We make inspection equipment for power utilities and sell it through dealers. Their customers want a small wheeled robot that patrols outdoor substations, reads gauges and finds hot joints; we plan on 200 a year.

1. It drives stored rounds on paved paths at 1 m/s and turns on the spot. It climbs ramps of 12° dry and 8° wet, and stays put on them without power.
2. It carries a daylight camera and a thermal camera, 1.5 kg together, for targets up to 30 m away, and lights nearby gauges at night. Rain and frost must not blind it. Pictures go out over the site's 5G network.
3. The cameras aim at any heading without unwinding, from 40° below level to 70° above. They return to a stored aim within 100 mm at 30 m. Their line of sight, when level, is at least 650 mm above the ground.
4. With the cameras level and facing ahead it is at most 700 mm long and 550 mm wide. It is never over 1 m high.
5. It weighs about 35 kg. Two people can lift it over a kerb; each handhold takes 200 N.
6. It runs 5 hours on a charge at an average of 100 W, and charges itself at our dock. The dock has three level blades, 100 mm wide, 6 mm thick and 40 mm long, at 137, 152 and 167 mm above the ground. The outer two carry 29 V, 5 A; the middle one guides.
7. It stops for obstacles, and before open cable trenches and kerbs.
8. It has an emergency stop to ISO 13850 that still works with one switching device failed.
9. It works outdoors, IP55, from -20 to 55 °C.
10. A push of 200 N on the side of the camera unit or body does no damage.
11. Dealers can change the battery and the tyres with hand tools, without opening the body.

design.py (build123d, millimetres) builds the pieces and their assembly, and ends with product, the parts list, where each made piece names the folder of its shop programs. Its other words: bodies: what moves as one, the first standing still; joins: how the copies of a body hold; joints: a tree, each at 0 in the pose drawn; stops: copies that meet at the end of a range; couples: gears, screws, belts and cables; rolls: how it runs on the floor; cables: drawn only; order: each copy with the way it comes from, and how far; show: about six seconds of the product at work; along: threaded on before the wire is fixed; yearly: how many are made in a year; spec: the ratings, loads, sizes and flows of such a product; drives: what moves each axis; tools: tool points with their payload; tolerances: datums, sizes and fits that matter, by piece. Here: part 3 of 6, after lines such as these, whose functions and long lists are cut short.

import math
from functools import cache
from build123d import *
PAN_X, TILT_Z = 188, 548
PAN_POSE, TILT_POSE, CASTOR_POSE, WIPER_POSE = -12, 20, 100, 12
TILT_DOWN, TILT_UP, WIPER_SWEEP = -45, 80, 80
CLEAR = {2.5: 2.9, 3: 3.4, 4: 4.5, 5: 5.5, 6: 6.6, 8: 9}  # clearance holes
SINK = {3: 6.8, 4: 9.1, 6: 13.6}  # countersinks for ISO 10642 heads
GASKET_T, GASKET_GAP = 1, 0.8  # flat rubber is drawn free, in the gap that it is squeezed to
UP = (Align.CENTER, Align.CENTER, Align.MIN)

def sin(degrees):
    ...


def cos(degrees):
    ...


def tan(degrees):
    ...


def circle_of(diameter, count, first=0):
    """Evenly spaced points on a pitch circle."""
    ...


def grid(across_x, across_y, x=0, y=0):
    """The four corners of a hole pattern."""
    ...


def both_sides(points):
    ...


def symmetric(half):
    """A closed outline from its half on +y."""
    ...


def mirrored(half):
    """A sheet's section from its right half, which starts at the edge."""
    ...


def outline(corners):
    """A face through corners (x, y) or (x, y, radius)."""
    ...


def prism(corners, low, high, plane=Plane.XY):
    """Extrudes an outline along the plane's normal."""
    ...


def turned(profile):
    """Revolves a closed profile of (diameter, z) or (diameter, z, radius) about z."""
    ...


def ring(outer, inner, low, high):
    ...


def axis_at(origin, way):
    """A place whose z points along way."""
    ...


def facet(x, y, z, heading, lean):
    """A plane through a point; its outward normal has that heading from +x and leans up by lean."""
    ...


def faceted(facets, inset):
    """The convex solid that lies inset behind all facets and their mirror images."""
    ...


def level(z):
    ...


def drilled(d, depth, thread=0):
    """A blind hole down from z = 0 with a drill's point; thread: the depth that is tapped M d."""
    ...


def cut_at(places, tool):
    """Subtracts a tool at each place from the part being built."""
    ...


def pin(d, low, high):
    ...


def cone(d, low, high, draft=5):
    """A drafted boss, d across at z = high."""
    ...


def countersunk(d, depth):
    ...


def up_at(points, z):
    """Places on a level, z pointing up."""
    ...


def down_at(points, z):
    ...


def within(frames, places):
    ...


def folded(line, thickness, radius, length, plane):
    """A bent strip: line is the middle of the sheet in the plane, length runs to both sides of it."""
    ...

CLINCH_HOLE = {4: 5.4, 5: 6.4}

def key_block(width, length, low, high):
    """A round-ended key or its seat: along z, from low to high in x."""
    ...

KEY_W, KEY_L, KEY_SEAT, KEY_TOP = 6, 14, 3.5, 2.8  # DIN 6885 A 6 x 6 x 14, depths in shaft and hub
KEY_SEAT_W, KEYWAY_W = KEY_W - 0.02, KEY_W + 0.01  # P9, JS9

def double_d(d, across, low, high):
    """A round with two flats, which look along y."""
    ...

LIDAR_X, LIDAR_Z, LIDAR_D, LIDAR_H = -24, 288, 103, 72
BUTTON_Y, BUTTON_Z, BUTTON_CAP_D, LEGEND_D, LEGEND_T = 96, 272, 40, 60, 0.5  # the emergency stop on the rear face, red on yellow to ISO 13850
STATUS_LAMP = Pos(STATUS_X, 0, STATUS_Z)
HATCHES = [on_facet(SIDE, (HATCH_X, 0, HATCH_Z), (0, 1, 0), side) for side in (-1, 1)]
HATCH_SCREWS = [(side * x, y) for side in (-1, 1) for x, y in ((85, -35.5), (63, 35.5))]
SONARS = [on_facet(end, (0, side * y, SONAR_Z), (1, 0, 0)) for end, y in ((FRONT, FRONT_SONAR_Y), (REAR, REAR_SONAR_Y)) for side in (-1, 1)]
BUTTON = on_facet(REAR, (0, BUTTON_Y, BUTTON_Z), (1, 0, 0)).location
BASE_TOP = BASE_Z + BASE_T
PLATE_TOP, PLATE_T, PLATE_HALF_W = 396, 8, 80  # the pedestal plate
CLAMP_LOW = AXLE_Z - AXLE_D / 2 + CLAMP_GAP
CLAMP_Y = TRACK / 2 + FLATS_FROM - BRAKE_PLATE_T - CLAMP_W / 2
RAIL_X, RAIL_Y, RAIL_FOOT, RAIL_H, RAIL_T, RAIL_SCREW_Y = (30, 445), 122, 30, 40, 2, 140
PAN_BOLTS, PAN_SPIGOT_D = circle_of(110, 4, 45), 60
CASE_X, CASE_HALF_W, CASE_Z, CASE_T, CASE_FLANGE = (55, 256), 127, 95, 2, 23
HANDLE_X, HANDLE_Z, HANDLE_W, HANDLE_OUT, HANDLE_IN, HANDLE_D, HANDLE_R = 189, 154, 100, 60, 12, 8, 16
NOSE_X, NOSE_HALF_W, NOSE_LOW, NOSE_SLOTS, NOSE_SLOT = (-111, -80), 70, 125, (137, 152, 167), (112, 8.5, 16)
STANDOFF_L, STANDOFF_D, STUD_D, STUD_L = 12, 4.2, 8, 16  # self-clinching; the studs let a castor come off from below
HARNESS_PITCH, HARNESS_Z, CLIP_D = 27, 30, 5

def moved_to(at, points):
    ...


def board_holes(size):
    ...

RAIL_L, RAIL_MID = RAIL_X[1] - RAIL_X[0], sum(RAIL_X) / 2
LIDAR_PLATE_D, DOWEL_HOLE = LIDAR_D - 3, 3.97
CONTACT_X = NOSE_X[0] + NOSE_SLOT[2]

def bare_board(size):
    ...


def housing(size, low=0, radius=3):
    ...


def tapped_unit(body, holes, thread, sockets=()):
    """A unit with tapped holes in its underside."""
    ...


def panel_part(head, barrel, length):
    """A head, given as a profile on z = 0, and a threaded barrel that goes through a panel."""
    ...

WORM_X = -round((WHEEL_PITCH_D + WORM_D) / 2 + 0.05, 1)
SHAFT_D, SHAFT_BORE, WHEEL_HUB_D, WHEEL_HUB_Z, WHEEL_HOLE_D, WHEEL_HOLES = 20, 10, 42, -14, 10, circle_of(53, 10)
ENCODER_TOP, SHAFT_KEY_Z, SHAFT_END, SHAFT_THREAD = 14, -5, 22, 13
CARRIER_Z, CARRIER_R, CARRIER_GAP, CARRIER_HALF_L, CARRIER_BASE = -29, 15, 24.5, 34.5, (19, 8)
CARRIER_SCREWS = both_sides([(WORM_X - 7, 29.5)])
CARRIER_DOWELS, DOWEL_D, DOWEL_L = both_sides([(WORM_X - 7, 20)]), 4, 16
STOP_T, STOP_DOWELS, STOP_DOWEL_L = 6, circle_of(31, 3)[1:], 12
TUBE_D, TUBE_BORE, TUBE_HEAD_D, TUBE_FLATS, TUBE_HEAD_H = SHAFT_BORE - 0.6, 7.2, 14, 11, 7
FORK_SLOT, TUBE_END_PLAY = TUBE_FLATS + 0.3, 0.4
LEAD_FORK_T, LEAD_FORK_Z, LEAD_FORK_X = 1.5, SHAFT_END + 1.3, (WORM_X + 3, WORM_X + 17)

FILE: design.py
def shaft_end(wheel_z, way):
    """The profile of a shaft's end that takes wheel, encoder disc and locknut; the wheel's middle is at wheel_z."""
    return [(SHAFT_D - 2, wheel_z + way * SHAFT_END), (SHAFT_D - 0.02, wheel_z + way * (SHAFT_END - 1))]


# ---------------------------------------------------------------- pan body: origin where the pan and tilt axes cross
PAN_FOOT = Pos(PAN_X, 0, TILT_Z)
PAN = PAN_FOOT * Rot(0, 0, PAN_POSE)
PAN_HALF_W, PAN_SEAT, PAN_EDGE_R, PAN_DRAFT, PAN_WALL, PAN_COVER_WALL = 96, -118, 18, 1.5, 3.6, 3.3
PAN_PROFILE = [(-83, PAN_SEAT - 3.5, 22), (62, PAN_SEAT - 3.5, 26), (86, -80, 60), (93, 16, 80), (48, 82, 55), (-28, 95, 48), (-91, -28, 130)]  # x, z, radius
SEAM_X, SEAM_LEAN = -28, 17  # the joint between housing and front cover, at the height of the tilt axis
SEAM = Plane((SEAM_X, 0, 0), x_dir=(0, -1, 0), z_dir=(-cos(SEAM_LEAN), 0, sin(SEAM_LEAN)))
SEAM_SCREWS, SEAM_LUG, COVER_SEAT = grid(158, 182, 0, -15), (13, 15), 9
LABEL = (110, 46, -58, 1.2)  # the raised panel on the front cover: width, height, z, rise
COVER_RIM, FLANK_STEP, FLANK_LEAN = 5, 1, 10  # the front cover's flanks step in from a rim along the joint, and lean inward
PAN_WHEEL_Z, TILT_WHEEL_Y, PAD_STOCK = -81, 57, 1.8
PAN_DRIVE = Pos(0, 0, PAN_WHEEL_Z)
TILT_DRIVE = Plane((0, TILT_WHEEL_Y, 0), x_dir=(-cos(SEAM_LEAN), 0, -sin(SEAM_LEAN)), z_dir=(0, -1, 0)).location
DRIVES = [PAN * PAN_DRIVE, PAN * TILT_DRIVE]
PAN_PAD_Z, TILT_PAD_Y, FLOOR_Z = PAN_WHEEL_Z + CARRIER_Z, TILT_WHEEL_Y - CARRIER_Z, PAN_SEAT + 7
PAN_PAD = symmetric([(WORM_X - 35, 45), (WORM_X + 5, 45)])  # milled for the pan drive
TILT_BEARING, TILT_SEAL, TILT_BOSS_D, TILT_BOSS_Y = (20, 32, 7), (24, 32, 4), 44, 101  # 6804
TILT_BEARING_Y, TILT_SEAT_D = PAN_HALF_W - TILT_BEARING[2], TILT_BEARING[1] - 0.02  # N7
TILT_CARRIER_SCREWS, TILT_CARRIER_DOWELS = [[tuple((TILT_DRIVE * Pos(*p)).position)[::2] for p in holes] for holes in (CARRIER_SCREWS, CARRIER_DOWELS)]  # x, z
BREATHER = (62, -14)  # x, z on the left side
PAN_BEARING, PAN_SEAL = (35, 62, 14), (42, 62, 7)  # 6007
PAN_SEAT_D = PAN_BEARING[1] - 0.02  # N7
PAN_HUB_D, PAN_HUB_Z, PAN_FLANGE_D, PAN_FLANGE_T, PAN_HUB_SCREWS = 72, (-138, PAN_WHEEL_Z + WHEEL_HUB_Z), 107.5, 9, circle_of(92, 4, 45)
PAN_PILOT_D, SPACER_D = 82, 41  # the hub's seat passes the worm wheel, so the whole pan bearing goes in as a cartridge
RIM_SEAL_GROOVE = (104.5, PAN_SEAT - 8, PAN_SEAT - 5.3)  # for an O-ring 104 x 2, greased
PAN_BEARING_Z = (-129, PAN_HUB_Z[1] - PAN_BEARING[2])
PAN_BASE_D, PAN_BASE_Z, PAN_SPIGOT_H = 124, (PLATE_TOP - TILT_Z, -122), 3
SPINDLE_FLANGE_D, SPINDLE_FLANGE_Z, SPINDLE_PILOT_D, SPINDLE_SCREWS = 60, (-145, -139), 40, circle_of(51, 4, 45)
SLIP_RING_D, SLIP_RING_L, SLIP_RING_FLANGE, SLIP_RING_SCREWS = 22, 28, (38, 2.5), circle_of(31, 3)
ROTOR_COLLAR, STUB_D, STUB_FLATS, STUB_L = (9, 1), 7, 5.6, 6
COLLAR_SEAT, TUBE_COLLAR_T = (15, 3), 2  # diameter and depth, in the spindle's top
SPINDLE_FOOT = PAN_BASE_Z[0] - 6
SLIP_RING_SEAT_Z = SPINDLE_FOOT + SLIP_RING_L + 0.5
PT_BOARD = (112, 54)
PT_BOARD_AT = Plane((-41, 0, 30), x_dir=(0, 1, 0), z_dir=-SEAM.z_dir)  # its parts face the gears
PT_PLUGS = {"pan motor": (-30, -20), "supply": (-4, -20), "pan encoder": (18, -20), "head": (-36, 20), "tilt motor": (-4, 20), "tilt encoder": (24, 20)}
PT_BOARD_SCREWS = [PT_BOARD_AT.location * Pos(*p) for p in board_holes(PT_BOARD)]
PT_DRIVERS, HEAT_BOSS_D = {"pan": (-30, -7), "tilt": (-4, 7)}, 16  # gap pads lead the drivers' heat into two bosses of the cover
HEAT_BOSSES = [PT_BOARD_AT.location * Pos(*p, -GASKET_GAP) for p in PT_DRIVERS.values()]


@cache
def pan_body(inset):
    profile = outline(PAN_PROFILE)
    with BuildPart(mode=Mode.PRIVATE) as body:
        with BuildSketch(Plane.XZ):
            add(profile)
            if inset:
                offset(amount=-inset)
        extrude(amount=PAN_HALF_W - inset, taper=PAN_DRAFT)
        fillet(body.faces().sort_by(Axis.Y)[0].edges(), PAN_EDGE_R - inset)
        mirror(about=Plane.XZ)
    return body.part


def on_side(x, z, y):
    """A place on either side wall, z pointing outward."""
    return axis_at((x, y, z), (0, math.copysign(1, y), 0))


@cache
def pan_room():
    """The hollow of the housing as cast: the floor, pads, bosses and lugs stand into it."""
    with BuildPart(mode=Mode.PRIVATE) as room:
        add(pan_body(PAN_WALL))
        floor = [(-100, FLOOR_Z - 2), (-100, -130), (100, -130), (100, FLOOR_Z - 2), (0, FLOOR_Z - 0.3)]
        add(prism(floor, -100, 100, Plane.YZ), mode=Mode.SUBTRACT)
        pad = [(-44, FLOOR_Z - 3), (44, FLOOR_Z - 3), (38, PAN_PAD_Z + PAD_STOCK), (0, PAN_PAD_Z + PAD_STOCK + 0.8), (-38, PAN_PAD_Z + PAD_STOCK)]
        add(prism(pad, -100, WORM_X + 5, Plane.YZ), mode=Mode.SUBTRACT)
        depth = PAN_HALF_W - TILT_PAD_Y + PAD_STOCK
        inward = Rot(180, 0, 0) * cone(TILT_BOSS_D, 0, depth)
        cut_at([on_side(0, 0, side * PAN_HALF_W) for side in (-1, 1)], inward)
        cut_at([on_side(x, z, PAN_HALF_W) for x, z in TILT_CARRIER_SCREWS], Rot(180, 0, 0) * cone(16, 0, depth))
        cut_at([on_side(x, z, PAN_HALF_W) for x, z in TILT_CARRIER_DOWELS], Rot(180, 0, 0) * cone(10, 0, depth))
        cut_at([on_side(*BREATHER, -PAN_HALF_W)], Rot(180, 0, 0) * cone(14, 0, 8))
        for x, y in SEAM_SCREWS:
            side, half = math.copysign(1, x), SEAM_LUG[0] / 2
            lug = [(x - side * half, y - half, 4), (x - side * half, y + half, 4), (side * 100, y + half + 1.5), (side * 100, y - half - 1.5)]
            if y < 0:
                lug = [(x - side * half, y - 25), lug[1], lug[2], (side * 100, y - 25)]
            add(prism(lug, -SEAM_LUG[1], 12, SEAM), mode=Mode.SUBTRACT)
    return room.part


@cache
def pan_outside():
    with BuildPart(mode=Mode.PRIVATE) as body:
        add(pan_body(0))
        add([on_side(0, 0, side * PAN_HALF_W) * cone(TILT_BOSS_D - 2, -1, TILT_BOSS_Y + PAD_STOCK - PAN_HALF_W) for side in (-1, 1)])
    return body.part


def make_pan_housing():
    with BuildPart() as case:
        add(pan_outside())
        add(pan_room(), mode=Mode.SUBTRACT)
        split(bisect_by=SEAM, keep=Keep.BOTTOM)
        split(bisect_by=level(PAN_SEAT), keep=Keep.TOP)
        add(prism(PAN_PAD, PAN_PAD_Z, PAN_PAD_Z + 4), mode=Mode.SUBTRACT)
        add(pin(PAN_PILOT_D, PAN_SEAT, PAN_PAD_Z + 2), mode=Mode.SUBTRACT)
        cut_at(up_at(PAN_HUB_SCREWS, PAN_SEAT), pin(4, 0, 9))
        cut_at(up_at(CARRIER_SCREWS, PAN_SEAT), pin(CLEAR[5], 0, 10))
        bore = pin(TILT_SEAT_D, TILT_BEARING_Y, 110) + pin(28, 80, 110) + pin(60, TILT_BOSS_Y, 110)
        cut_at([axis_at((0, 0, 0), (0, side, 0)) for side in (-1, 1)], bore)
        cut_at([on_side(0, 0, TILT_PAD_Y)], pin(TILT_BOSS_D + 4, -3, 0))
        cut_at([on_side(x, z, TILT_PAD_Y) for x, z in TILT_CARRIER_SCREWS], pin(22, -3, 0) + pin(CLEAR[5], 0, 20) + pin(10, PAN_HALF_W - TILT_PAD_Y - 1, 20))
        cut_at([on_side(x, z, TILT_PAD_Y) for x, z in TILT_CARRIER_DOWELS], pin(14, -3, 0) + pin(DOWEL_HOLE, 0, 20))
        cut_at(up_at(CARRIER_DOWELS, PAN_SEAT), pin(DOWEL_HOLE, 0, 10))
        cut_at([on_side(*BREATHER, -PAN_HALF_W)], pin(6, -10, 1))
        cut_at([SEAM.location * Pos(*p) for p in SEAM_SCREWS], drilled(4, 12, 9.5))
    return case.part


def cover_flanks(inset, start):
    """What lies outside either flank of the front cover, from start ahead of the joint."""
    section = Plane(SEAM.origin, x_dir=SEAM.x_dir, z_dir=-SEAM.y_dir)
    flank = [(PAN_HALF_W - FLANK_STEP - inset - (ahead - COVER_RIM) * tan(FLANK_LEAN), ahead) for ahead in (start, 70)]
    return [prism([(side * y, ahead) for y, ahead in (*flank, (100, 70), (100, start - 2))], -140, 120, section) for side in (-1, 1)]


@cache
def pan_cover_room():
    """The hollow of the front cover as cast; it follows the raised panel, to keep the wall even."""
    width, height, z, rise = LABEL
    with BuildPart(mode=Mode.PRIVATE) as room:
        with BuildSketch(Plane.YZ.offset(-100)), Locations((0, z)):
            RectangleRounded(width - 2 * PAN_COVER_WALL, height - 2 * PAN_COVER_WALL, 3)
        extrude(amount=30)
        add(Pos(-rise, 0) * pan_body(PAN_COVER_WALL), mode=Mode.INTERSECT)
        add(pan_body(PAN_COVER_WALL))
        add(cover_flanks(PAN_COVER_WALL, -COVER_RIM), mode=Mode.SUBTRACT)
        split(bisect_by=level(PAN_SEAT + PAN_COVER_WALL), keep=Keep.TOP)
        for x, y in SEAM_SCREWS:
            side, low = math.copysign(1, x), y - (7 if y > 0 else 25)
            add(prism([(x - side * 7, y + 7, 6), (x - side * 7, low, 6), (side * 110, low), (side * 110, y + 7)], -8, 60, SEAM), mode=Mode.SUBTRACT)
        cut_at(PT_BOARD_SCREWS, cone(7, -30, PAD_STOCK, 3))
        cut_at(HEAT_BOSSES, cone(HEAT_BOSS_D, -30, PAD_STOCK, 3))
    return room.part

@cache
def pan_cover_outside():
    width, height, z, rise = LABEL
    right = [(0, z - height / 2 - 1.5), (width / 2, z - height / 2, 5), (width / 2, z + height / 2, 5), (0, z + height / 2 + 1.5)]
    with BuildPart(mode=Mode.PRIVATE) as body:
        add(prism([*right, *[(-y, *rest) for y, *rest in right[2:0:-1]]], -100, -70, Plane.YZ))
        add(Pos(-rise, 0) * pan_body(0), mode=Mode.INTERSECT)
        add(pan_body(0))
        add(cover_flanks(0, COVER_RIM), mode=Mode.SUBTRACT)
    return body.part


def make_pan_cover():
    with BuildPart() as cover:
        add(pan_cover_outside())
        split(bisect_by=SEAM.offset(GASKET_GAP), keep=Keep.TOP)
        split(bisect_by=level(PAN_SEAT), keep=Keep.TOP)
        add(pan_cover_room(), mode=Mode.SUBTRACT)
        cut_at([SEAM.location * Pos(*p) for p in SEAM_SCREWS], pin(CLEAR[4], 0, COVER_SEAT) + pin(8, COVER_SEAT, 70))
        cut_at(PT_BOARD_SCREWS, pin(8, 0, PAD_STOCK + 1) + drilled(3, 7, 5.4))
        cut_at(HEAT_BOSSES, pin(HEAT_BOSS_D + 1, 0, PAD_STOCK + 1))
    return cover.part


def make_pan_gasket():
    """The housing's joint face, laid flat."""
    with BuildPart() as rim:
        add(pan_body(0.5))
        add(pan_room(), mode=Mode.SUBTRACT)
        add(prism(PAN_PAD, PAN_PAD_Z - 0.3, PAN_PAD_Z + 4), mode=Mode.SUBTRACT)
        split(bisect_by=level(PAN_SEAT + 0.5), keep=Keep.TOP)
        split(bisect_by=SEAM, keep=Keep.BOTTOM)
    face = SEAM.to_local_coords(rim.faces().filter_by(SEAM).sort_by(SortBy.AREA)[-1])
    with BuildPart() as gasket:
        extrude(face, amount=GASKET_T, dir=(0, 0, 1))
        with Locations(*SEAM_SCREWS):
            Hole(CLEAR[4] / 2)
    return gasket.part


def make_pan_tilt_board():
    return bare_board(PT_BOARD)


HUB_LOWER = [(PAN_HUB_D - 1, PAN_HUB_Z[0]), (PAN_HUB_D, PAN_HUB_Z[0] + 0.5), (PAN_HUB_D, PAN_SEAT - PAN_FLANGE_T), (PAN_FLANGE_D - 0.6, PAN_SEAT - PAN_FLANGE_T), (PAN_FLANGE_D, PAN_SEAT - PAN_FLANGE_T + 0.3)]
HUB_UPPER = [(PAN_HUB_D - 2, PAN_HUB_Z[1]), (PAN_HUB_D, PAN_HUB_Z[1] - 1), (PAN_HUB_D, FLOOR_Z), (PAN_PILOT_D - 2.03, FLOOR_Z), (PAN_PILOT_D - 0.03, FLOOR_Z - 1), (PAN_PILOT_D - 0.03, PAN_SEAT), (PAN_FLANGE_D, PAN_SEAT)]
HUB_LOWER_BORE = [(63, PAN_HUB_Z[0]), (PAN_SEAT_D, PAN_HUB_Z[0] + 1), (PAN_SEAT_D, PAN_BEARING_Z[0] + PAN_BEARING[2]), (56, PAN_BEARING_Z[0] + PAN_BEARING[2])]
HUB_UPPER_BORE = [(63, PAN_HUB_Z[1]), (PAN_SEAT_D, PAN_HUB_Z[1] - 0.5), (PAN_SEAT_D, PAN_BEARING_Z[1]), (56, PAN_BEARING_Z[1])]


def make_pan_hub():
    with BuildPart() as hub:
        add(turned([*HUB_LOWER, *HUB_UPPER[::-1], *HUB_UPPER_BORE, *HUB_LOWER_BORE[::-1]]))
        add(ring(PAN_BASE_D, *RIM_SEAL_GROOVE), mode=Mode.SUBTRACT)
        with Locations(*PAN_HUB_SCREWS):
            Hole(CLEAR[4] / 2)
    return hub.part


BEARING_SPACER_L = PAN_BEARING_Z[1] - PAN_BEARING_Z[0] - PAN_BEARING[2]


def make_bearing_spacer():
    """As long as the hub's web, so that the locknut clamps disc, wheel and inner rings solid, and none of its force passes the balls."""
    return ring(SPACER_D, PAN_BEARING[0] + 0.2, 0, BEARING_SPACER_L)


SPIGOT_Z = PAN_BASE_Z[0] - PAN_SPIGOT_H
PAN_BASE_BORE = [(109, PAN_BASE_Z[1]), (108, PAN_BASE_Z[1] - 0.5), (108, -132), (99, -132), (99, SPINDLE_FLANGE_Z[0]), (SPINDLE_PILOT_D + 1.04, SPINDLE_FLANGE_Z[0]),
                 (SPINDLE_PILOT_D + 0.04, SPINDLE_FLANGE_Z[0] - 0.5), (SPINDLE_PILOT_D + 0.04, SPIGOT_Z)]
PAN_BASE_FOOT = [(PAN_SPIGOT_D - 1, SPIGOT_Z), (PAN_SPIGOT_D, SPIGOT_Z + 0.5), (PAN_SPIGOT_D, PAN_BASE_Z[0]), (PAN_BASE_D - 1, PAN_BASE_Z[0]), (PAN_BASE_D, PAN_BASE_Z[0] + 0.5)]
PAN_POCKET_CIRCLE, PAN_POCKET_ARC, PAN_POCKET_W, PAN_POCKET_DEPTH = 111.5, 60, 8, 17  # blind pockets lighten the wall between its bolts, from below


def pan_base_pockets():
    with BuildSketch(mode=Mode.PRIVATE) as pockets:
        with BuildLine(mode=Mode.PRIVATE) as middle:
            CenterArc((0, 0), PAN_POCKET_CIRCLE / 2, -PAN_POCKET_ARC / 2, PAN_POCKET_ARC)
        with PolarLocations(0, len(PAN_BOLTS)):
            SlotArc(middle.wire(), PAN_POCKET_W)
    return pockets.sketch


def make_pan_base():
    """Its rim stands round the hub's flange, whose O-ring keeps the rain out of the cup. It goes on last, over the screws of hub and carrier."""
    pockets = pan_base_pockets()
    with BuildPart() as base:
        add(turned([*PAN_BASE_BORE, *PAN_BASE_FOOT, (PAN_BASE_D, PAN_BASE_Z[1] - 0.5), (PAN_BASE_D - 1, PAN_BASE_Z[1])]))
        with BuildSketch(level(PAN_BASE_Z[0])):
            add(pockets)
        extrude(amount=PAN_POCKET_DEPTH, mode=Mode.SUBTRACT)
        cut_at(down_at(PAN_BOLTS, PAN_BASE_Z[0]), drilled(6, 17, 13.5))
        cut_at(up_at(SPINDLE_SCREWS, 0), pin(CLEAR[4], SPIGOT_Z, SPINDLE_FLANGE_Z[0]))
    return base.part


SPINDLE_TOP = PAN_WHEEL_Z + SHAFT_END
SPINDLE = [*shaft_end(PAN_WHEEL_Z, 1), (SHAFT_D - 0.02, PAN_HUB_Z[1] - 0.5), (34, PAN_HUB_Z[1] - 0.5), (35, PAN_HUB_Z[1] - 1), (35, PAN_BEARING_Z[0]), (PAN_SEAL[0] - 1, PAN_BEARING_Z[0]),
           (PAN_SEAL[0], PAN_BEARING_Z[0] - 1), (PAN_SEAL[0], SPINDLE_FLANGE_Z[1]), (SPINDLE_FLANGE_D, SPINDLE_FLANGE_Z[1])]
SPINDLE_PILOT = [(SPINDLE_PILOT_D - 2, SPINDLE_FOOT), (SPINDLE_PILOT_D, SPINDLE_FOOT + 1), (SPINDLE_PILOT_D, SPINDLE_FLANGE_Z[0]), (SPINDLE_FLANGE_D, SPINDLE_FLANGE_Z[0])]
SPINDLE_KEY = PAN_DRIVE * Pos(SHAFT_D / 2, 0, SHAFT_KEY_Z)


def make_pan_spindle():
    with BuildPart() as spindle:
        add(turned([(SHAFT_BORE, SPINDLE_TOP), *SPINDLE, *SPINDLE_PILOT[::-1], (SLIP_RING_D + 1.1, SPINDLE_FOOT), (SLIP_RING_D + 0.1, SPINDLE_FOOT + 0.5),
                    (SLIP_RING_D + 0.1, SLIP_RING_SEAT_Z), (SHAFT_BORE, SLIP_RING_SEAT_Z)]))
        add(pin(COLLAR_SEAT[0], SPINDLE_TOP - COLLAR_SEAT[1], SPINDLE_TOP), mode=Mode.SUBTRACT)
        cut_at([SPINDLE_KEY], key_block(KEY_SEAT_W, KEY_L, -KEY_SEAT, 1))
        cut_at(down_at(SLIP_RING_SCREWS, SPINDLE_FOOT), drilled(3, 10, 7.5))
        cut_at(up_at(SPINDLE_SCREWS, 0), pin(4, *SPINDLE_FLANGE_Z))
    return spindle.part


def make_slip_ring():
    """Its three screws are reached through the pedestal plate, and it draws out downward, off the lead tube."""
    flange, thick = SLIP_RING_FLANGE
    with BuildPart() as ring:
        add(turned([(0, -4), (SLIP_RING_D, -4), (SLIP_RING_D, -thick), (flange, -thick), (flange, 0), (SLIP_RING_D, 0), (SLIP_RING_D, SLIP_RING_L),
                    (ROTOR_COLLAR[0] + 0.1, SLIP_RING_L), (ROTOR_COLLAR[0] + 0.1, 22), (14.2, 22), (14.2, 0), (0, 0)]))
        cut_at(up_at(SLIP_RING_SCREWS, 0), pin(CLEAR[3], -thick, 0))
    return ring.part


STUB_Z = SLIP_RING_L + ROTOR_COLLAR[1]


def make_slip_ring_rotor():
    with BuildPart() as rotor:
        add([pin(14, 0.1, 21.9), pin(ROTOR_COLLAR[0], 21.9, STUB_Z), double_d(STUB_D, STUB_FLATS, STUB_Z, STUB_Z + STUB_L)])
        chamfer(rotor.edges().group_by(Axis.Z)[-1], 0.5)
    return rotor.part


def make_lead_tube():
    """Stands on the slip ring's rotor, turns it by its flats, and carries the leads clear of the standing spindle. The fork over its collar keeps it down."""
    foot, collar, top = SPINDLE_FOOT + STUB_Z, PAN_WHEEL_Z + LEAD_FORK_Z - TUBE_END_PLAY, SPINDLE_TOP + TUBE_HEAD_H
    with BuildPart() as tube:
        add([pin(TUBE_D, foot, top), pin(TUBE_HEAD_D, collar - TUBE_COLLAR_T, collar), double_d(TUBE_HEAD_D, TUBE_FLATS, collar, top)])
        add(turned([(0, foot + STUB_L), (TUBE_BORE, foot + STUB_L), (TUBE_BORE, top - 2), (TUBE_BORE + 1.6, top), (0, top)]), mode=Mode.SUBTRACT)
        add(double_d(TUBE_BORE, STUB_FLATS + 0.2, foot, foot + STUB_L), mode=Mode.SUBTRACT)
        chamfer(tube.faces().sort_by(Axis.Z)[0].inner_wires()[0].edges(), 0.3)
    return tube.part


def make_breather():
    return panel_part([(10, 0), (10, 2), (8, 3), (0, 3)], 6, 7)


# ---------------------------------------------------------------- trunnions and arms
HEAD = PAN * Rot(0, TILT_POSE, 0)
ARM_Y, ARM_T, ARM_PILOT_D = 107, 6, 18
TRUNNION_FLANGE_D, TRUNNION_FLANGE_T, TRUNNION_SCREWS, SPACER_L = 46, 5, circle_of(35, 6), TILT_BEARING_Y - TILT_WHEEL_Y + WHEEL_HUB_Z - STOP_T
TRUNNIONS = [Plane((0, 0, 0), x_dir=(1, 0, 0), z_dir=(0, side, 0)).location for side in (-1, 1)]  # z is the distance from the middle
DRIVE_END, TRUNNION_TOP, SOCKET_D, SOCKET_L, TIE_D = TILT_WHEEL_Y - SHAFT_END, ARM_Y + 4, 14, 17, 16
TIE_END, CABLE_WINDOW = 1 - DRIVE_END - SOCKET_L, (9, 30, 63)  # width, length, z
HEAD_LEADS = [(2.1, 3.5), (-2.1, 3.5)]  # shift along x and diameter: Ethernet, supply
TRUNNION_KEY = Rot(0, 0, 180) * Pos(SHAFT_D / 2, 0, TILT_WHEEL_Y - SHAFT_KEY_Z)
TRUNNION_PILOT = [(ARM_PILOT_D - 1.04, TRUNNION_TOP), (ARM_PILOT_D - 0.04, TRUNNION_TOP - 0.5), (ARM_PILOT_D - 0.04, ARM_Y), (TRUNNION_FLANGE_D, ARM_Y)]
TRUNNION_SEATS = [(SHAFT_D, TILT_BEARING_Y - 0.5), (SHAFT_D, PAN_HALF_W), (TILT_SEAL[0] - 0.6, PAN_HALF_W), (TILT_SEAL[0], PAN_HALF_W + 0.5), (TILT_SEAL[0], ARM_Y - TRUNNION_FLANGE_T),
                  (TRUNNION_FLANGE_D, ARM_Y - TRUNNION_FLANGE_T)]
DRIVE_SHANK = [*shaft_end(TILT_WHEEL_Y, -1), (SHAFT_D - 0.02, TILT_BEARING_Y - 1), *TRUNNION_SEATS]
DRIVE_BORE = [(SOCKET_D + 1, DRIVE_END), (SOCKET_D, DRIVE_END + 0.5), (SOCKET_D, DRIVE_END + SOCKET_L)]
TIE_SHANK = [(SOCKET_D - 1.03, TIE_END), (SOCKET_D - 0.03, TIE_END + 0.5), (SOCKET_D - 0.03, 1 - DRIVE_END), (TIE_D, 1 - DRIVE_END), (TIE_D, TILT_BEARING_Y - 2.5), *TRUNNION_SEATS]


def trunnion(shank, bore):
    with BuildPart(mode=Mode.PRIVATE) as shaft:
        add(turned([*shank, *TRUNNION_PILOT[::-1], *bore[::-1]]))
        cut_at(up_at(TRUNNION_SCREWS, ARM_Y), pin(4, -TRUNNION_FLANGE_T, 0))
    return shaft.part


def make_drive_trunnion():
    """Its socket takes the tip of the cable trunnion, so the two bear the worm's thrust as one shaft."""
    with BuildPart() as shaft:
        add(trunnion(DRIVE_SHANK, [*DRIVE_BORE, (SHAFT_BORE, DRIVE_END + SOCKET_L), (SHAFT_BORE, PAN_HALF_W), (0, PAN_HALF_W), (0, TRUNNION_TOP)]))
        cut_at([TRUNNION_KEY], key_block(KEY_SEAT_W, KEY_L, -KEY_SEAT, 1))
    return shaft.part


def make_cable_trunnion():
    """The head's cables enter its bore by a window in the underside."""
    with BuildPart() as shaft:
        add(trunnion(TIE_SHANK, [(SHAFT_BORE, TIE_END), (SHAFT_BORE, TRUNNION_TOP - 1), (SHAFT_BORE + 2, TRUNNION_TOP)]))
        with BuildSketch(Plane.XZ):
            with Locations((0, CABLE_WINDOW[2])):
                SlotOverall(CABLE_WINDOW[1], CABLE_WINDOW[0], rotation=90)
        extrude(amount=TIE_D, mode=Mode.SUBTRACT)
    return shaft.part


def make_cable_plug():
    """Closes a 10 mm hole round the head's two cables, whose crimped contacts pass it before they are clicked into their housing."""
    with BuildPart() as plug:
        add([pin(SHAFT_BORE + 1, -5, 0), pin(16, 0, 2.5)])
        for shift, d in HEAD_LEADS:
            with Locations((shift, 0)):
                Hole(d / 2)
    return plug.part


def make_trunnion_spacer():
    return ring(TILT_SEAL[0], SHAFT_D + 0.1, 0, SPACER_L)


STOP_FACE_X = WORM_X + CARRIER_R
STOP_HORN = [(STOP_FACE_X, CARRIER_GAP - 2, 1), (STOP_FACE_X, CARRIER_HALF_L - 0.5, 1), (STOP_FACE_X + 9, CARRIER_HALF_L - 0.5, 4), (8, 10, 0), (-10, -8, 0)]


def wheel_turn(tilt):
    """The tilt's worm wheel, seen from its carrier."""
    return -tilt - SEAM_LEAN


def make_tilt_stop():
    """Dowelled to the worm wheel's hub. At each end of the tilt a horn lies flat on a cheek of the worm carrier; drive and weight, 28 N m, press it there with 1 kN."""
    with BuildPart() as stop:
        add(pin(WHEEL_HUB_D, 0, STOP_T))
        for side, tilt in ((1, TILT_DOWN), (-1, TILT_UP)):
            add(Rot(0, 0, -wheel_turn(tilt)) * prism([(x, side * y, r) for x, y, r in STOP_HORN], 0, STOP_T))
        Hole(SHAFT_D / 2)
        with Locations(*STOP_DOWELS):
            Hole(DOWEL_HOLE / 2)
    return stop.part


# ---------------------------------------------------------------- head: origin on the tilt axis, looking along -x
HEAD_HALF_W, HEAD_BOTTOM, HEAD_WALL, HEAD_EDGE_R, HEAD_SLOPE = 128.5, 116, 3, 18, 8.5
HEAD_FRONT, HEAD_TOP, FACE_TOP = -142, 249, 265  # the top's height is taken at x = 0
HEAD_REAR, HEAD_DRAFT = 152, 1.2
HEAD_FACETS = [(0, HEAD_HALF_W, 0, 90, 0), (0, 0, HEAD_TOP, HEAD_DRAFT / sin(HEAD_SLOPE), 90 - HEAD_SLOPE), (HEAD_REAR, 0, HEAD_BOTTOM, HEAD_DRAFT, -4), (HEAD_FRONT - 70, 0, 0, 180, 0)]
ROOF = Plane((0, 0, HEAD_TOP), x_dir=(cos(HEAD_SLOPE), 0, -sin(HEAD_SLOPE)), z_dir=(sin(HEAD_SLOPE), 0, cos(HEAD_SLOPE)))
HOOD_T, HOOD_SKIRT, HOOD_X, HOOD_SCREW_X, VISOR_SCREW_X, HOOD_SCREW_DOWN = 0.8, 52, (-101, 146), 130, -124, 42  # along and below the roof
VISOR_WALL, VISOR_GAP, VISOR_DRAFT, BEZEL_W, BEZEL_T = 3, 2, 0.6, 11, 3
VISOR_FRONT, VISOR_REAR = (-152, 0, HEAD_BOTTOM, 180, -8), (-87, 0, HEAD_BOTTOM, 0, 5.5)
VENTS, VENT = ((-72, 180), (-61, 180)), (38, 4)
ARM_R, ARM_INNER, ARM_OUTER, ARM_WALL, ARM_EDGE_R = 30, 103, 133, 2.5, 10
ARM_DRAFT, ARM_PEG_D = 1, 4.2
ARM_CORNERS = [(-63, 119), (73, 152), (90, 115)]  # x, z: top front, top rear, knee
ARM_COVER_SCREW, ARM_PEGS, ARM_CABLE = (17, 66), [(-32, 84), (58, 92)], (44, 130)
ARM_SOCKET, ARM_SLOT_W = (40, 66), 4  # the head plugs in under the left cover; its leads drop into a slot
SCOOP_Y, SCOOP_RISE = 101, 32
BRIDGE_X, BRIDGE_T, BRIDGE_POCKET, BRIDGE_SCREW_X = (-46, 70), 10, (96, 176, 6), (-36, 12, 60)
BRIDGE_Z = HEAD_BOTTOM - BRIDGE_T
BRIDGE_RIB, BRIDGE_SPARE_HOLES = 3, [(-24, 0), *both_sides([(-28, 14), (-28, 38)])]
BRIDGE_O_RING, BRIDGE_O_RING_SEAT = (5, 1.5), (8, 1.1)  # round each sled screw, between bridge and housing
FACE_T, FACE_X = 5, HEAD_FRONT - GASKET_GAP
OPTICAL_Z, WINDOW_Y, LAMP_Z, WIPER_Z, WINDOW_T = 185, 60, 214, 137, 2
WINDOWS = [(WINDOW_Y, OPTICAL_Z, 62), (-WINDOW_Y, OPTICAL_Z, 62), (0, LAMP_Z, 36)]  # to the left, up, diameter: zoom, thermal, lamp
WINDOW_BED, WINDOW_LEDGE = 1, 4  # the silicone keeps a window's heat out of the plate: 6 W lift it by 20 K
LIGHT_SENSOR, LIGHT_SENSOR_D = (104, 234), 5
FACE_SCREWS = [(side * y, z) for side in (-1, 1) for y, z in ((48, HEAD_BOTTOM + 6), (HEAD_HALF_W - 6, 146), (HEAD_HALF_W - 6, 242), (48, FACE_TOP - 6))]
WIPER_L, WIPER_HUB_D, WIPER_LIFT, WIPER_H, WIPER_BAR, BLADE = 110, 15, 4, 13, (7, 4), (44, 106)
WIPER_SHROUD, WIPER_SHROUD_W, WIPER_TAPER = (36, 84), 11, 6  # the arm widens over the blade's saddle
BLADE_H, BLADE_SADDLE, BLADE_SCREWS, WIPER_PRESS = 9, (67, 83), [(71.5, 0), (79, 0)], 0.2  # the lip is drawn before the glass bends it over
LEAF_T, LEAF_ROOT, LEAF_BEND, LEAF_FREE, LEAF_SCREWS = 0.4, (16, 32), 6, 7, [(20, 0), (27, 0)]  # the spring under the arm
WIPER_MOTOR_X, WIPER_MOTOR_HOLES = 26, [(side * 8.5, WIPER_Z) for side in (-1, 1)]
FLOOR_TOP, CAMERA_W = HEAD_BOTTOM + HEAD_WALL, 64
SLED_X, SLED_HALF_W, SLED_FOOT, SLED_T, SLED_TOP = (-124, 62), 94, 24, 1.5, OPTICAL_Z - CAMERA_W / 2
SLED_SCREWS = both_sides([(-68, 80), (-24, 80), (48, 80)])
ENCODER_SCREWS, ENCODER_X = both_sides([(-68, 36)]), -50
ZOOM_SCREWS, THERMAL_SCREWS = [(x, -WINDOW_Y) for x in (-90, -30)], [(x, WINDOW_Y) for x in (-90, -60)]
LAMP_BRACKET_X, LAMP_FOOT_SCREWS = -104, both_sides([(-88, 9)])
HEAD_SWITCH, HEAD_SWITCH_AT, HEAD_SWITCH_HOLES = (40, 44, 12), (-10, 62), [(-14, 0), (14, 0)]
HEAD_PORTS = [(12, -14), (12, 0), (12, 14), (-4, 14)]  # trunnion, video encoder, thermal camera, supply
HEAD_BOARD, HEAD_BOARD_AT = (110, 44), Pos(38, 0, SLED_TOP - SLED_T + STANDOFF_L) * Rot(0, 0, 90)
HEAD_STANDOFFS = [tuple((HEAD_BOARD_AT * Pos(*p)).position)[:2] for p in board_holes(HEAD_BOARD)]
HEAD_PLUGS = {"supply": (-36, -16), "switch": (8, -16), "encoder": (26, -16), "zoom": (-38, 16), "thermal": (-26, 16), "wiper": (-12, 16), "lamp": (4, 16), "zoom heat": (20, 16), "thermal heat": (34, 16)}
LAMP_SCREWS = [(side * 9, LAMP_Z) for side in (-1, 1)]


def face_plane(x):
    """Seen from ahead: x is the robot's left, y is up, and the normal looks forward."""
    return Plane((x, 0, 0), x_dir=(0, -1, 0), z_dir=(-1, 0, 0))


FACE = face_plane(FACE_X).location


def hood_screws(x, out):
    at = ROOF.from_local_coords((x, 0, -HOOD_SCREW_DOWN))
    return [on_side(at.X, at.Z, side * (HEAD_HALF_W + out)) for side in (-1, 1)]


def rounded(facets, inset):
    with BuildPart(mode=Mode.PRIVATE) as body:
        add(faceted(facets, HEAD_EDGE_R))
        offset(amount=HEAD_EDGE_R - inset, kind=Kind.ARC)
    return body.part


def scoops(grow):
    """The recesses in the head's flanks that take the arms."""
    (x0, z0), (x1, z1), (x2, _) = ARM_CORNERS
    with BuildPart(mode=Mode.PRIVATE) as recess:
        for y, rise, spread in ((SCOOP_Y - grow, 2 + grow, 3 + grow), (HEAD_HALF_W - 14 - grow, 2.8 + grow, 3.5 + grow), (HEAD_HALF_W + 4, 10 + SCOOP_RISE + 3 * grow, 4.5 + grow)):
            with BuildSketch(Plane.XZ.offset(y)):
                Polygon((x0 - spread, HEAD_BOTTOM - 12), (x2 + 5 + spread, HEAD_BOTTOM - 12), (x1 + spread - 0.45 * (rise - grow), z1 + rise), (x0 - spread, z0 + rise), align=None)
        loft(ruled=True)
        mirror(about=Plane.XZ)
    return recess.part


FRONT_SCREWS = [face_plane(HEAD_FRONT).location * Pos(*p) for p in FACE_SCREWS]


@cache
def head_outside():
    """As cast, parted at y = 0: the underside and the level nose carry their draft as stock."""
    edge = HEAD_HALF_W - HEAD_EDGE_R
    with BuildPart(mode=Mode.PRIVATE) as body:
        add(rounded([*HEAD_FACETS, (0, edge, HEAD_BOTTOM - 1.5, 90, HEAD_DRAFT - 90), (0, edge, FACE_TOP + 1.5, 90, 90 - HEAD_DRAFT)], 0))
        add(scoops(0), mode=Mode.SUBTRACT)
        add([place * cone(10, -VISOR_GAP - 1, 0, 15) for place in hood_screws(VISOR_SCREW_X, VISOR_GAP)])
    return body.part


@cache
def head_room():
    with BuildPart(mode=Mode.PRIVATE) as room:
        add(rounded([*HEAD_FACETS, (0, 0, HEAD_BOTTOM, 0, -90), (0, 0, FACE_TOP, 0, 90)], HEAD_WALL))
        add(scoops(HEAD_WALL), mode=Mode.SUBTRACT)
        cut_at(hood_screws(VISOR_SCREW_X, 0) + hood_screws(HOOD_SCREW_X, 0), Rot(180, 0, 0) * cone(8, 0, 7))
        cut_at(FRONT_SCREWS, pin(9, -9, 4))
    return room.part


def make_head_housing():
    with BuildPart() as head:
        add(head_outside())
        split(bisect_by=face_plane(HEAD_FRONT), keep=Keep.BOTTOM)
        split(bisect_by=level(HEAD_BOTTOM), keep=Keep.TOP)
        split(bisect_by=level(FACE_TOP), keep=Keep.BOTTOM)
        add(head_room(), mode=Mode.SUBTRACT)
        cut_at(hood_screws(VISOR_SCREW_X, VISOR_GAP) + hood_screws(HOOD_SCREW_X, 0) + FRONT_SCREWS, pin(3, -9.5, 0))
        with BuildSketch(Plane.XZ):
            with Locations(*VENTS):
                SlotOverall(*VENT, rotation=90)
        extrude(amount=HEAD_HALF_W + 1, both=True, mode=Mode.SUBTRACT)
        cut_at(up_at(SLED_SCREWS + ENCODER_SCREWS, HEAD_BOTTOM), pin(CLEAR[4], 0, HEAD_WALL))
        cut_at([on_side(*ARM_CABLE, -SCOOP_Y)], pin(10, -HEAD_WALL - 1, 1))
    return head.part


def make_vent_membrane():
    return housing((24, 43, 0.4), radius=6)


HOOD_BED = 0.3  # beads of elastic adhesive keep the sheet from drumming
HOOD_SECTION = mirrored([(HEAD_HALF_W + HOOD_T / 2, -HOOD_SKIRT), (HEAD_HALF_W + HOOD_T / 2, HOOD_BED + HOOD_T / 2)])


def make_hood():
    with BuildPart() as hood:
        add(Pos(sum(HOOD_X) / 2, 0) * folded(HOOD_SECTION, HOOD_T, HEAD_EDGE_R, HOOD_X[1] - HOOD_X[0], Plane.YZ))
        cut_at([axis_at((HOOD_SCREW_X, 0, -HOOD_SCREW_DOWN), (0, 1, 0))], pin(CLEAR[3], -HEAD_HALF_W - 3, HEAD_HALF_W + 3))
    return hood.part


def face_outline(inset):
    x, r = HEAD_HALF_W - inset, max(HEAD_EDGE_R - inset, 6)
    return [(-x, HEAD_BOTTOM + inset, r), (x, HEAD_BOTTOM + inset, r), (x, FACE_TOP - inset, r), (-x, FACE_TOP - inset, r)]


VISOR_FACETS = [(VISOR_REAR[0], HEAD_HALF_W, 0, 90 - VISOR_DRAFT, 0), (VISOR_REAR[0], 0, HEAD_BOTTOM, 0, VISOR_DRAFT - 90), (0, 0, HEAD_TOP, 0, 90 - HEAD_SLOPE), (-250, 0, 0, 180, 0), (0, 0, 0, 0, 0)]
VISOR_SEAT = VISOR_GAP + VISOR_WALL + 0.4


@cache
def visor_moulding():
    """Slips over the nose of the housing and the front of the hood."""
    with BuildPart(mode=Mode.PRIVATE) as visor:
        add(rounded(VISOR_FACETS, -VISOR_GAP - VISOR_WALL))
        split(bisect_by=facet(*VISOR_FRONT), keep=Keep.BOTTOM)
        split(bisect_by=facet(*VISOR_REAR), keep=Keep.BOTTOM)
        add(rounded(VISOR_FACETS, -VISOR_GAP), mode=Mode.SUBTRACT)
    return visor.part


def make_visor():
    with BuildPart() as visor:
        add(visor_moulding())
        cut_at(hood_screws(VISOR_SCREW_X, VISOR_SEAT), countersunk(3, 5) + pin(SINK[3], 0, 1))
    return visor.part


def make_bezel():
    """Frames the face plate inside the visor."""
    with BuildPart() as bezel:
        add(prism([(x, y + 6.5 * (y > OPTICAL_Z), r) for x, y, r in face_outline(-1)], 0, BEZEL_T))
        add(prism(face_outline(BEZEL_W), 0, BEZEL_T), mode=Mode.SUBTRACT)
        cut_at(up_at(FACE_SCREWS, BEZEL_T), countersunk(3, BEZEL_T))
    return bezel.part


WIPER_BORE = (4.2, 6.55, 4)  # shaft hole, and the seat of the motor's boss and the O-ring
FACE_POCKETS = [(0, 173, 42, 32), *[(side * x, y, length, height) for side in (-1, 1) for x, y, length, height in ((60, 237, 72, 30), (76, 138, 66, 20), (107, 188, 20, 68))]]  # in its back
FACE_POCKET_DEPTH, FACE_POCKET_R = 3.5, 6.5


def make_face_plate():
    with BuildPart() as plate:
        add(prism(face_outline(0), 0, FACE_T))
        for x, y, d in WINDOWS:
            cut_at([Pos(x, y)], pin(d - 2 * WINDOW_LEDGE, 0, FACE_T) + pin(d + 2 * WINDOW_BED, FACE_T - WINDOW_T - WINDOW_BED, FACE_T))
        add([Pos(x, y) * housing((length, height, FACE_POCKET_DEPTH), radius=FACE_POCKET_R) for x, y, length, height in FACE_POCKETS], mode=Mode.SUBTRACT)
        cut_at([Pos(*LIGHT_SENSOR)], pin(LIGHT_SENSOR_D + 0.2, 0, FACE_T))
        cut_at([Pos(0, WIPER_Z)], pin(WIPER_BORE[0], 0, FACE_T) + pin(WIPER_BORE[1], 0, WIPER_BORE[2]))
        cut_at(up_at(FACE_SCREWS, 0), pin(CLEAR[3], 0, FACE_T))
        cut_at(up_at(WIPER_MOTOR_HOLES, FACE_T), countersunk(3, FACE_T))
    return plate.part


def face_gasket_opening():
    """The housing's mouth, with a tab round each screw."""
    with BuildSketch(mode=Mode.PRIVATE) as opening:
        add(outline(face_outline(4)))
        with Locations(*FACE_SCREWS):
            Circle(4.5, mode=Mode.SUBTRACT)
    return opening.sketch


def make_face_gasket():
    with BuildPart() as gasket:
        with BuildSketch():
            add(outline(face_outline(0)))
            add(face_gasket_opening(), mode=Mode.SUBTRACT)
            with Locations(*FACE_SCREWS):
                Circle(CLEAR[3] / 2, mode=Mode.SUBTRACT)
        extrude(amount=GASKET_T)
    return gasket.part


def make_window(d):
    return pin(d, 0, WINDOW_T)


def make_window_bed(d):
    """The glass lies flush with the plate."""
    return turned([(d - 2 * WINDOW_LEDGE, 0), (d, 0), (d, WINDOW_T), (d + 2 * WINDOW_BED, WINDOW_T), (d + 2 * WINDOW_BED, -WINDOW_BED), (d - 2 * WINDOW_LEDGE, -WINDOW_BED)])


def make_light_sensor():
    return turned([(0, -3), (LIGHT_SENSOR_D + 2, -3), (LIGHT_SENSOR_D + 2, 0), (LIGHT_SENSOR_D, 0), (LIGHT_SENSOR_D, FACE_T + 0.8, 0.7), (0, FACE_T + 0.8)])


def arm_corners(inset):
    """The arm in side view: a round tip about the tilt axis and three corners."""
    front, rear = [math.degrees(math.atan2(z, x) + side * math.acos(ARM_R / math.hypot(x, z))) for (x, z), side in ((ARM_CORNERS[0], 1), (ARM_CORNERS[2], -1))]
    with BuildSketch(mode=Mode.PRIVATE) as sketch:
        with BuildLine():
            tip = CenterArc((0, 0), ARM_R, front, rear + 360 - front)
            Polyline(tip @ 1, *ARM_CORNERS[::-1], tip @ 0)
        make_face()
        fillet([sketch.vertices().sort_by_distance((*corner, 0))[0] for corner in ARM_CORNERS], ARM_EDGE_R + 1)
        if inset:
            offset(amount=-inset)
    return sketch.sketch


ARM_WINDOWS = [[(-20, 28, 4), (26, 28, 4), (39, 55, 4), (-27, 55, 4)], [(-22, 76, 4), (46, 76, 4), (50, 100, 4), (-24, 100, 4)]]
ARM_BRIDGE_HOLES = [(x, BRIDGE_Z + BRIDGE_T / 2) for x in BRIDGE_SCREW_X]


def make_arm():
    with BuildPart() as arm:
        with BuildSketch():
            add(arm_corners(ARM_WALL + 1.5))
            for window in ARM_WINDOWS:
                add(outline(window), mode=Mode.SUBTRACT)
            for d, points in ((ARM_PILOT_D, [(0, 0)]), (CLEAR[4], TRUNNION_SCREWS), (CLEAR[5], ARM_BRIDGE_HOLES), (4, [ARM_COVER_SCREW]), (CLEAR[4], ARM_PEGS), (10, [ARM_CABLE]), (CLIP_D, [ARM_SOCKET])):
                with Locations(*points):
                    Circle(d / 2, mode=Mode.SUBTRACT)
            with Locations(ARM_CABLE):
                Rectangle(ARM_SLOT_W, 30, align=(Align.CENTER, Align.MIN), mode=Mode.SUBTRACT)
        extrude(amount=ARM_T)
    return arm.part


ARM_COVER_SEAT = ARM_Y + ARM_T + 14


def arm_skin(inset):
    with BuildPart(mode=Mode.PRIVATE) as body:
        with BuildSketch(Plane.XZ.offset(ARM_INNER)):
            add(arm_corners(inset))
        extrude(amount=ARM_OUTER - ARM_INNER - inset, taper=ARM_DRAFT)
        fillet(body.faces().sort_by(Axis.Y)[0].edges(), ARM_EDGE_R - inset)
    return body.part


@cache
def make_left_arm_cover():
    """One screw draws its boss and the ribs of two pegs on to the arm."""
    arm = ARM_Y + ARM_T
    height, seat = ARM_OUTER - arm - 1, ARM_COVER_SEAT - arm
    with BuildPart(mode=Mode.PRIVATE) as peg:
        Box(1.4, 11, height, align=UP)
        draft(peg.faces().filter_by(Plane.XY, reverse=True), Plane.XY, -0.7)
        add(turned([(0, -4), (ARM_PEG_D - 0.2, -4), (ARM_PEG_D + 0.25, height), (0, height)]))
    with BuildPart() as cover:
        add(arm_skin(0))
        add(arm_skin(ARM_WALL), mode=Mode.SUBTRACT)
        add(on_side(*ARM_COVER_SCREW, -arm) * turned([(0, 0), (8.4, 0), (8.8, seat - 2.5), (12.4, seat - 2), (12.8, height), (0, height)]))
        add([on_side(x, z, -arm) * peg.part for x, z in ARM_PEGS])
        cut_at([on_side(*ARM_COVER_SCREW, -ARM_COVER_SEAT)], turned([(0, -seat), (CLEAR[4] + 0.3, -seat), (CLEAR[4], 0), (8, 0), (8.4, 10), (0, 10)]))
    return cover.part


def make_right_arm_cover():
    with BuildPart() as cover:
        add(mirror(make_left_arm_cover(), about=Plane.XZ, mode=Mode.PRIVATE))
    return cover.part


BRIDGE_MID, BRIDGE_L = sum(BRIDGE_X) / 2, BRIDGE_X[1] - BRIDGE_X[0]
BRIDGE_HOLES = [(x, y) for x, y in SLED_SCREWS if x > BRIDGE_X[0]]
BRIDGE_EDGE_HOLES = [((x, side * ARM_Y, BRIDGE_T / 2), (0, side, 0)) for side in (-1, 1) for x in BRIDGE_SCREW_X]


def bridge_pockets():
    """Four pockets between two crossed ribs."""
    length, width, _ = BRIDGE_POCKET
    with BuildSketch(mode=Mode.PRIVATE) as pockets:
        with Locations((BRIDGE_MID, 0)):
            Rectangle(length, width)
            for side in (-1, 1):
                Rectangle(length + width, BRIDGE_RIB, rotation=side * math.degrees(math.atan2(width, length)), mode=Mode.SUBTRACT)
        fillet(pockets.vertices(), 4.5)
    return pockets.sketch

def make_bridge():
    with BuildPart() as bridge:
        with Locations((BRIDGE_MID, 0)):
            Box(BRIDGE_L, 2 * ARM_Y, BRIDGE_T, align=UP)
        extrude(bridge_pockets(), amount=BRIDGE_POCKET[2], dir=(0, 0, 1), mode=Mode.SUBTRACT)
        with Locations(*BRIDGE_HOLES, *BRIDGE_SPARE_HOLES):
            Hole(CLEAR[4] / 2)
        cut_at(up_at(BRIDGE_HOLES, BRIDGE_T), pin(BRIDGE_O_RING_SEAT[0], -BRIDGE_O_RING_SEAT[1], 0))
        cut_at([axis_at(*hole) for hole in BRIDGE_EDGE_HOLES], drilled(5, 15, 12))
    return bridge.part


SLED_TOP_HOLES = ZOOM_SCREWS + THERMAL_SCREWS + LAMP_FOOT_SCREWS + moved_to(HEAD_SWITCH_AT, HEAD_SWITCH_HOLES)
SLED_WINDOW = (-24, 0, 70, 44)  # x, y, length, width
SLED_CABLE, SLED_CABLE_D = (ARM_CABLE[0], ARM_CABLE[1] + 2), 13
SLED_SECTION = mirrored([(SLED_HALF_W - SLED_FOOT, FLOOR_TOP + SLED_T / 2), (SLED_HALF_W - SLED_T / 2, FLOOR_TOP + SLED_T / 2), (SLED_HALF_W - SLED_T / 2, SLED_TOP - SLED_T / 2)])


def make_camera_sled():
    with BuildPart() as sled:
        add(Pos(sum(SLED_X) / 2, 0) * folded(SLED_SECTION, SLED_T, SLED_T, SLED_X[1] - SLED_X[0], Plane.YZ))
        cut_at(up_at(SLED_TOP_HOLES, SLED_TOP), pin(CLEAR[4], -SLED_T, 0))
        cut_at(up_at(HEAD_STANDOFFS, SLED_TOP), pin(STANDOFF_D, -SLED_T, 0))
        cut_at(up_at(SLED_SCREWS, FLOOR_TOP), pin(CLINCH_HOLE[4], 0, SLED_T))
        add(Pos(*SLED_WINDOW[:2], SLED_TOP - SLED_T) * housing((*SLED_WINDOW[2:], SLED_T), radius=6), mode=Mode.SUBTRACT)
        cut_at([on_side(*SLED_CABLE, -SLED_HALF_W)], pin(SLED_CABLE_D, -SLED_T, 0))
    return sled.part


LAMP_BRACKET_W, LAMP_FOOT = 32, 24
LAMP_SECTION = [(LAMP_BRACKET_X + SLED_T / 2, LAMP_Z + 8), (LAMP_BRACKET_X + SLED_T / 2, SLED_TOP + SLED_T / 2), (LAMP_BRACKET_X + LAMP_FOOT, SLED_TOP + SLED_T / 2)]


def make_lamp_bracket():
    with BuildPart() as bracket:
        add(folded(LAMP_SECTION, SLED_T, SLED_T, LAMP_BRACKET_W, Plane.XZ))
        cut_at(up_at(LAMP_FOOT_SCREWS, SLED_TOP), pin(CLINCH_HOLE[4], 0, SLED_T))
        cut_at([face_plane(LAMP_BRACKET_X).location * Pos(*p) for p in LAMP_SCREWS], pin(CLEAR[4], -SLED_T, 0))
    return bracket.part


def make_lamp():
    with BuildPart() as lamp:
        add(turned([(0, 0), (28, 0), (28, 14), (34, 24), (34, 36), (28, 36), (10, 22), (0, 22)]))
        cut_at(down_at([(x, 0) for x, _ in LAMP_SCREWS], 0), pin(4, -8, 0))
    return lamp.part


def camera(body, screws, lens):
    """A camera's body from x to x on the sled, and its lens barrel up to the window."""
    y = screws[0][1]
    with BuildPart(mode=Mode.PRIVATE) as unit:
        add(prism([(*p, 4) for p in [(y - 28, SLED_TOP), (y + 28, SLED_TOP), (y + 28, SLED_TOP + CAMERA_W), (y - 28, SLED_TOP + CAMERA_W)]], *body, Plane.YZ))
        reach = body[0] - HEAD_FRONT - 1
        add(axis_at((body[0], y, OPTICAL_Z), (-1, 0, 0)) * turned([(0, 0), (lens - 8, 0), (lens - 8, 8), (lens, 12), (lens, reach), (lens - 6, reach), (lens - 10, reach - 3), (0, reach - 1)]))
        cut_at(down_at(screws, SLED_TOP), pin(4, -8, 0))
        with Locations((body[1], y, OPTICAL_Z - 14)):
            Box(8, 22, 8)
    return unit.part


def make_zoom_camera():
    return camera((-116, -10), ZOOM_SCREWS, 56)


def make_thermal_camera():
    return camera((-102, -48), THERMAL_SCREWS, 54)


def make_video_encoder():
    return tapped_unit((52, 96, 14), moved_to((-ENCODER_X, 0), ENCODER_SCREWS), 4, [(18, -30, 12, 16), (18, 0, 10, 22), (18, 30, 10, 22)])


def make_head_switch():
    return tapped_unit(HEAD_SWITCH, HEAD_SWITCH_HOLES, 4, [(x, y, 6, 10) for x, y in HEAD_PORTS])


def make_head_board():
    return bare_board(HEAD_BOARD)


def make_heater():
    """Stuck on the back of the germanium window, outside the lens's view."""
    return ring(53, 45, -0.3, 0)


def make_wiper_motor():
    """The gear motor stands beside the shaft, on a flat case that holds crank, link and park switch."""
    with BuildPart() as motor:
        with BuildSketch():
            with Locations((WIPER_MOTOR_X / 2, 0)):
                SlotCenterToCenter(WIPER_MOTOR_X, 26)
        extrude(amount=-15)
        add([pin(6.5, 0, 2), Pos(WIPER_MOTOR_X, 0) * turned([(0, -15), (25, -15), (25, -34), (24, -34), (24, -60), (0, -60)])])
        add(pin(4.1, -8, 2) + pin(10.2, -12.2, -7.9), mode=Mode.SUBTRACT)
        cut_at(up_at(moved_to((0, -WIPER_Z), WIPER_MOTOR_HOLES), 0), pin(3, -6, 0))
    return motor.part


def make_wiper_shaft():
    with BuildPart() as shaft:
        add(pin(4, -8, FACE_T + WIPER_LIFT + WIPER_H) + pin(10, -12, -8))
        with Locations((-1.5, 0, FACE_T + WIPER_LIFT)):
            Box(2, 5, WIPER_H, align=(Align.MAX, Align.CENTER, Align.MIN), mode=Mode.SUBTRACT)
    return shaft.part


WIPER = FACE * Pos(0, WIPER_Z) * Rot(0, 0, WIPER_POSE)
WIPER_SCREW = axis_at((-1.5, 0, WIPER_H / 2), (-1, 0, 0))


def wiper_outline():
    (root, tip), bar, shroud = WIPER_SHROUD, WIPER_BAR[0] / 2, WIPER_SHROUD_W / 2
    with BuildSketch(mode=Mode.PRIVATE) as sketch:
        Circle(WIPER_HUB_D / 2)
        add(outline(symmetric([(0, bar), (root - WIPER_TAPER, bar, 8), (root, shroud, 8), (tip, shroud, 8), (tip + WIPER_TAPER, bar, 8), (WIPER_L, bar, 3)])))
        fillet(sketch.vertices().filter_by(lambda v: 0 < v.X < WIPER_HUB_D / 2 and abs(v.Y) > 1), 8)
    return sketch.sketch


def make_wiper_arm():
    """Set flush with the end of the shaft."""
    with BuildPart() as arm:
        extrude(wiper_outline(), amount=WIPER_H)
        with Locations((WIPER_HUB_D, 0)):
            Box(WIPER_L, 20, WIPER_H - WIPER_BAR[1], align=(Align.MIN, Align.CENTER, Align.MIN), mode=Mode.SUBTRACT)
        Hole(2.01)
        with Locations(*LEAF_SCREWS):
            Hole(2.5 / 2)
        cut_at([WIPER_SCREW], pin(3, -1, 8))
    return arm.part


LEAF_TOP = WIPER_LIFT + WIPER_H - WIPER_BAR[1]  # above the glass
LEAF_SECTION = [(LEAF_ROOT[0], LEAF_TOP - LEAF_T / 2), (LEAF_ROOT[1], LEAF_TOP - LEAF_T / 2), (LEAF_ROOT[1] + (LEAF_TOP - LEAF_T - BLADE_H) / tan(LEAF_BEND), BLADE_H + LEAF_T / 2), (BLADE_SADDLE[1], BLADE_H + LEAF_T / 2)]
LEAF_R = 5 * LEAF_T


def make_wiper_spring():
    """Free, its tip stands 5 further out; at 0.25 N/mm it presses the blade on the glass with 1.3 N."""
    with BuildPart() as leaf:
        add(folded(LEAF_SECTION, LEAF_T, LEAF_R, WIPER_BAR[0], Plane.XZ))
        cut_at(up_at(LEAF_SCREWS + BLADE_SCREWS, 0), pin(CLEAR[2.5], 0, LEAF_TOP))
    return leaf.part


def make_wiper_blade():
    spine = BLADE_H - 1.5
    with BuildPart() as blade:
        add(prism([(-3, spine), (3, spine), (3, 3.5), (0.8, 3), (0.4, -WIPER_PRESS), (-0.4, -WIPER_PRESS), (-0.8, 3), (-3, 3.5)], *BLADE, Plane.YZ))
        with Locations((sum(BLADE_SADDLE) / 2, 0, spine)):
            Box(BLADE_SADDLE[1] - BLADE_SADDLE[0], 6, BLADE_H - spine, align=UP)
        cut_at(up_at(BLADE_SCREWS, BLADE_H), pin(2.5, -4.5, 0))
    return blade.part


# ---------------------------------------------------------------- where the copies stand
def lifted(places, z):
    return [place * Pos(0, 0, z) for place in places]


def behind(places, z):
    """On the far side of a panel, z below each place, facing away."""
    return [place * Pos(0, 0, -z) * Rot(180, 0, 0) for place in places]


PANELS = [plane.location for plane in HATCHES]
PANEL_SCREWS = within(PANELS, up_at(HATCH_SCREWS, 0))
SONAR_PLACES = [plane.location for plane in SONARS]
BUTTON_SEAT, STATUS_SEAT = BUTTON * Pos(0, 0, LEGEND_T + GASKET_GAP), STATUS_LAMP * Pos(0, 0, GASKET_GAP)
LIDAR = Pos(LIDAR_X, 0, LIDAR_Z)
RAILS = [Pos(RAIL_MID, side * RAIL_Y, BASE_TOP) * Rot(0, 0, 90 - 90 * side) for side in (-1, 1)]
CLAMPS = [Pos(0, side * CLAMP_Y, CLAMP_LOW) * Rot(0, 0, 90 + 90 * side) for side in (-1, 1)]
HANDLES = [Pos(HANDLE_X, side * CASE_HALF_W, HANDLE_Z) * Rot(0, 0, 90 - 90 * side) for side in (-1, 1)]
HANDLE_LEGS = within(HANDLES, [axis_at((side * HANDLE_W / 2, 0, 0), (0, 1, 0)) for side in (-1, 1)])
HANDLE_WASHERS = HANDLE_LEGS + behind(HANDLE_LEGS, CASE_T)
CONTACTS = [Plane((CONTACT_X, 0, z), x_dir=(0, -1, 0), z_dir=(-1, 0, 0)).location for z in NOSE_SLOTS[::2]]
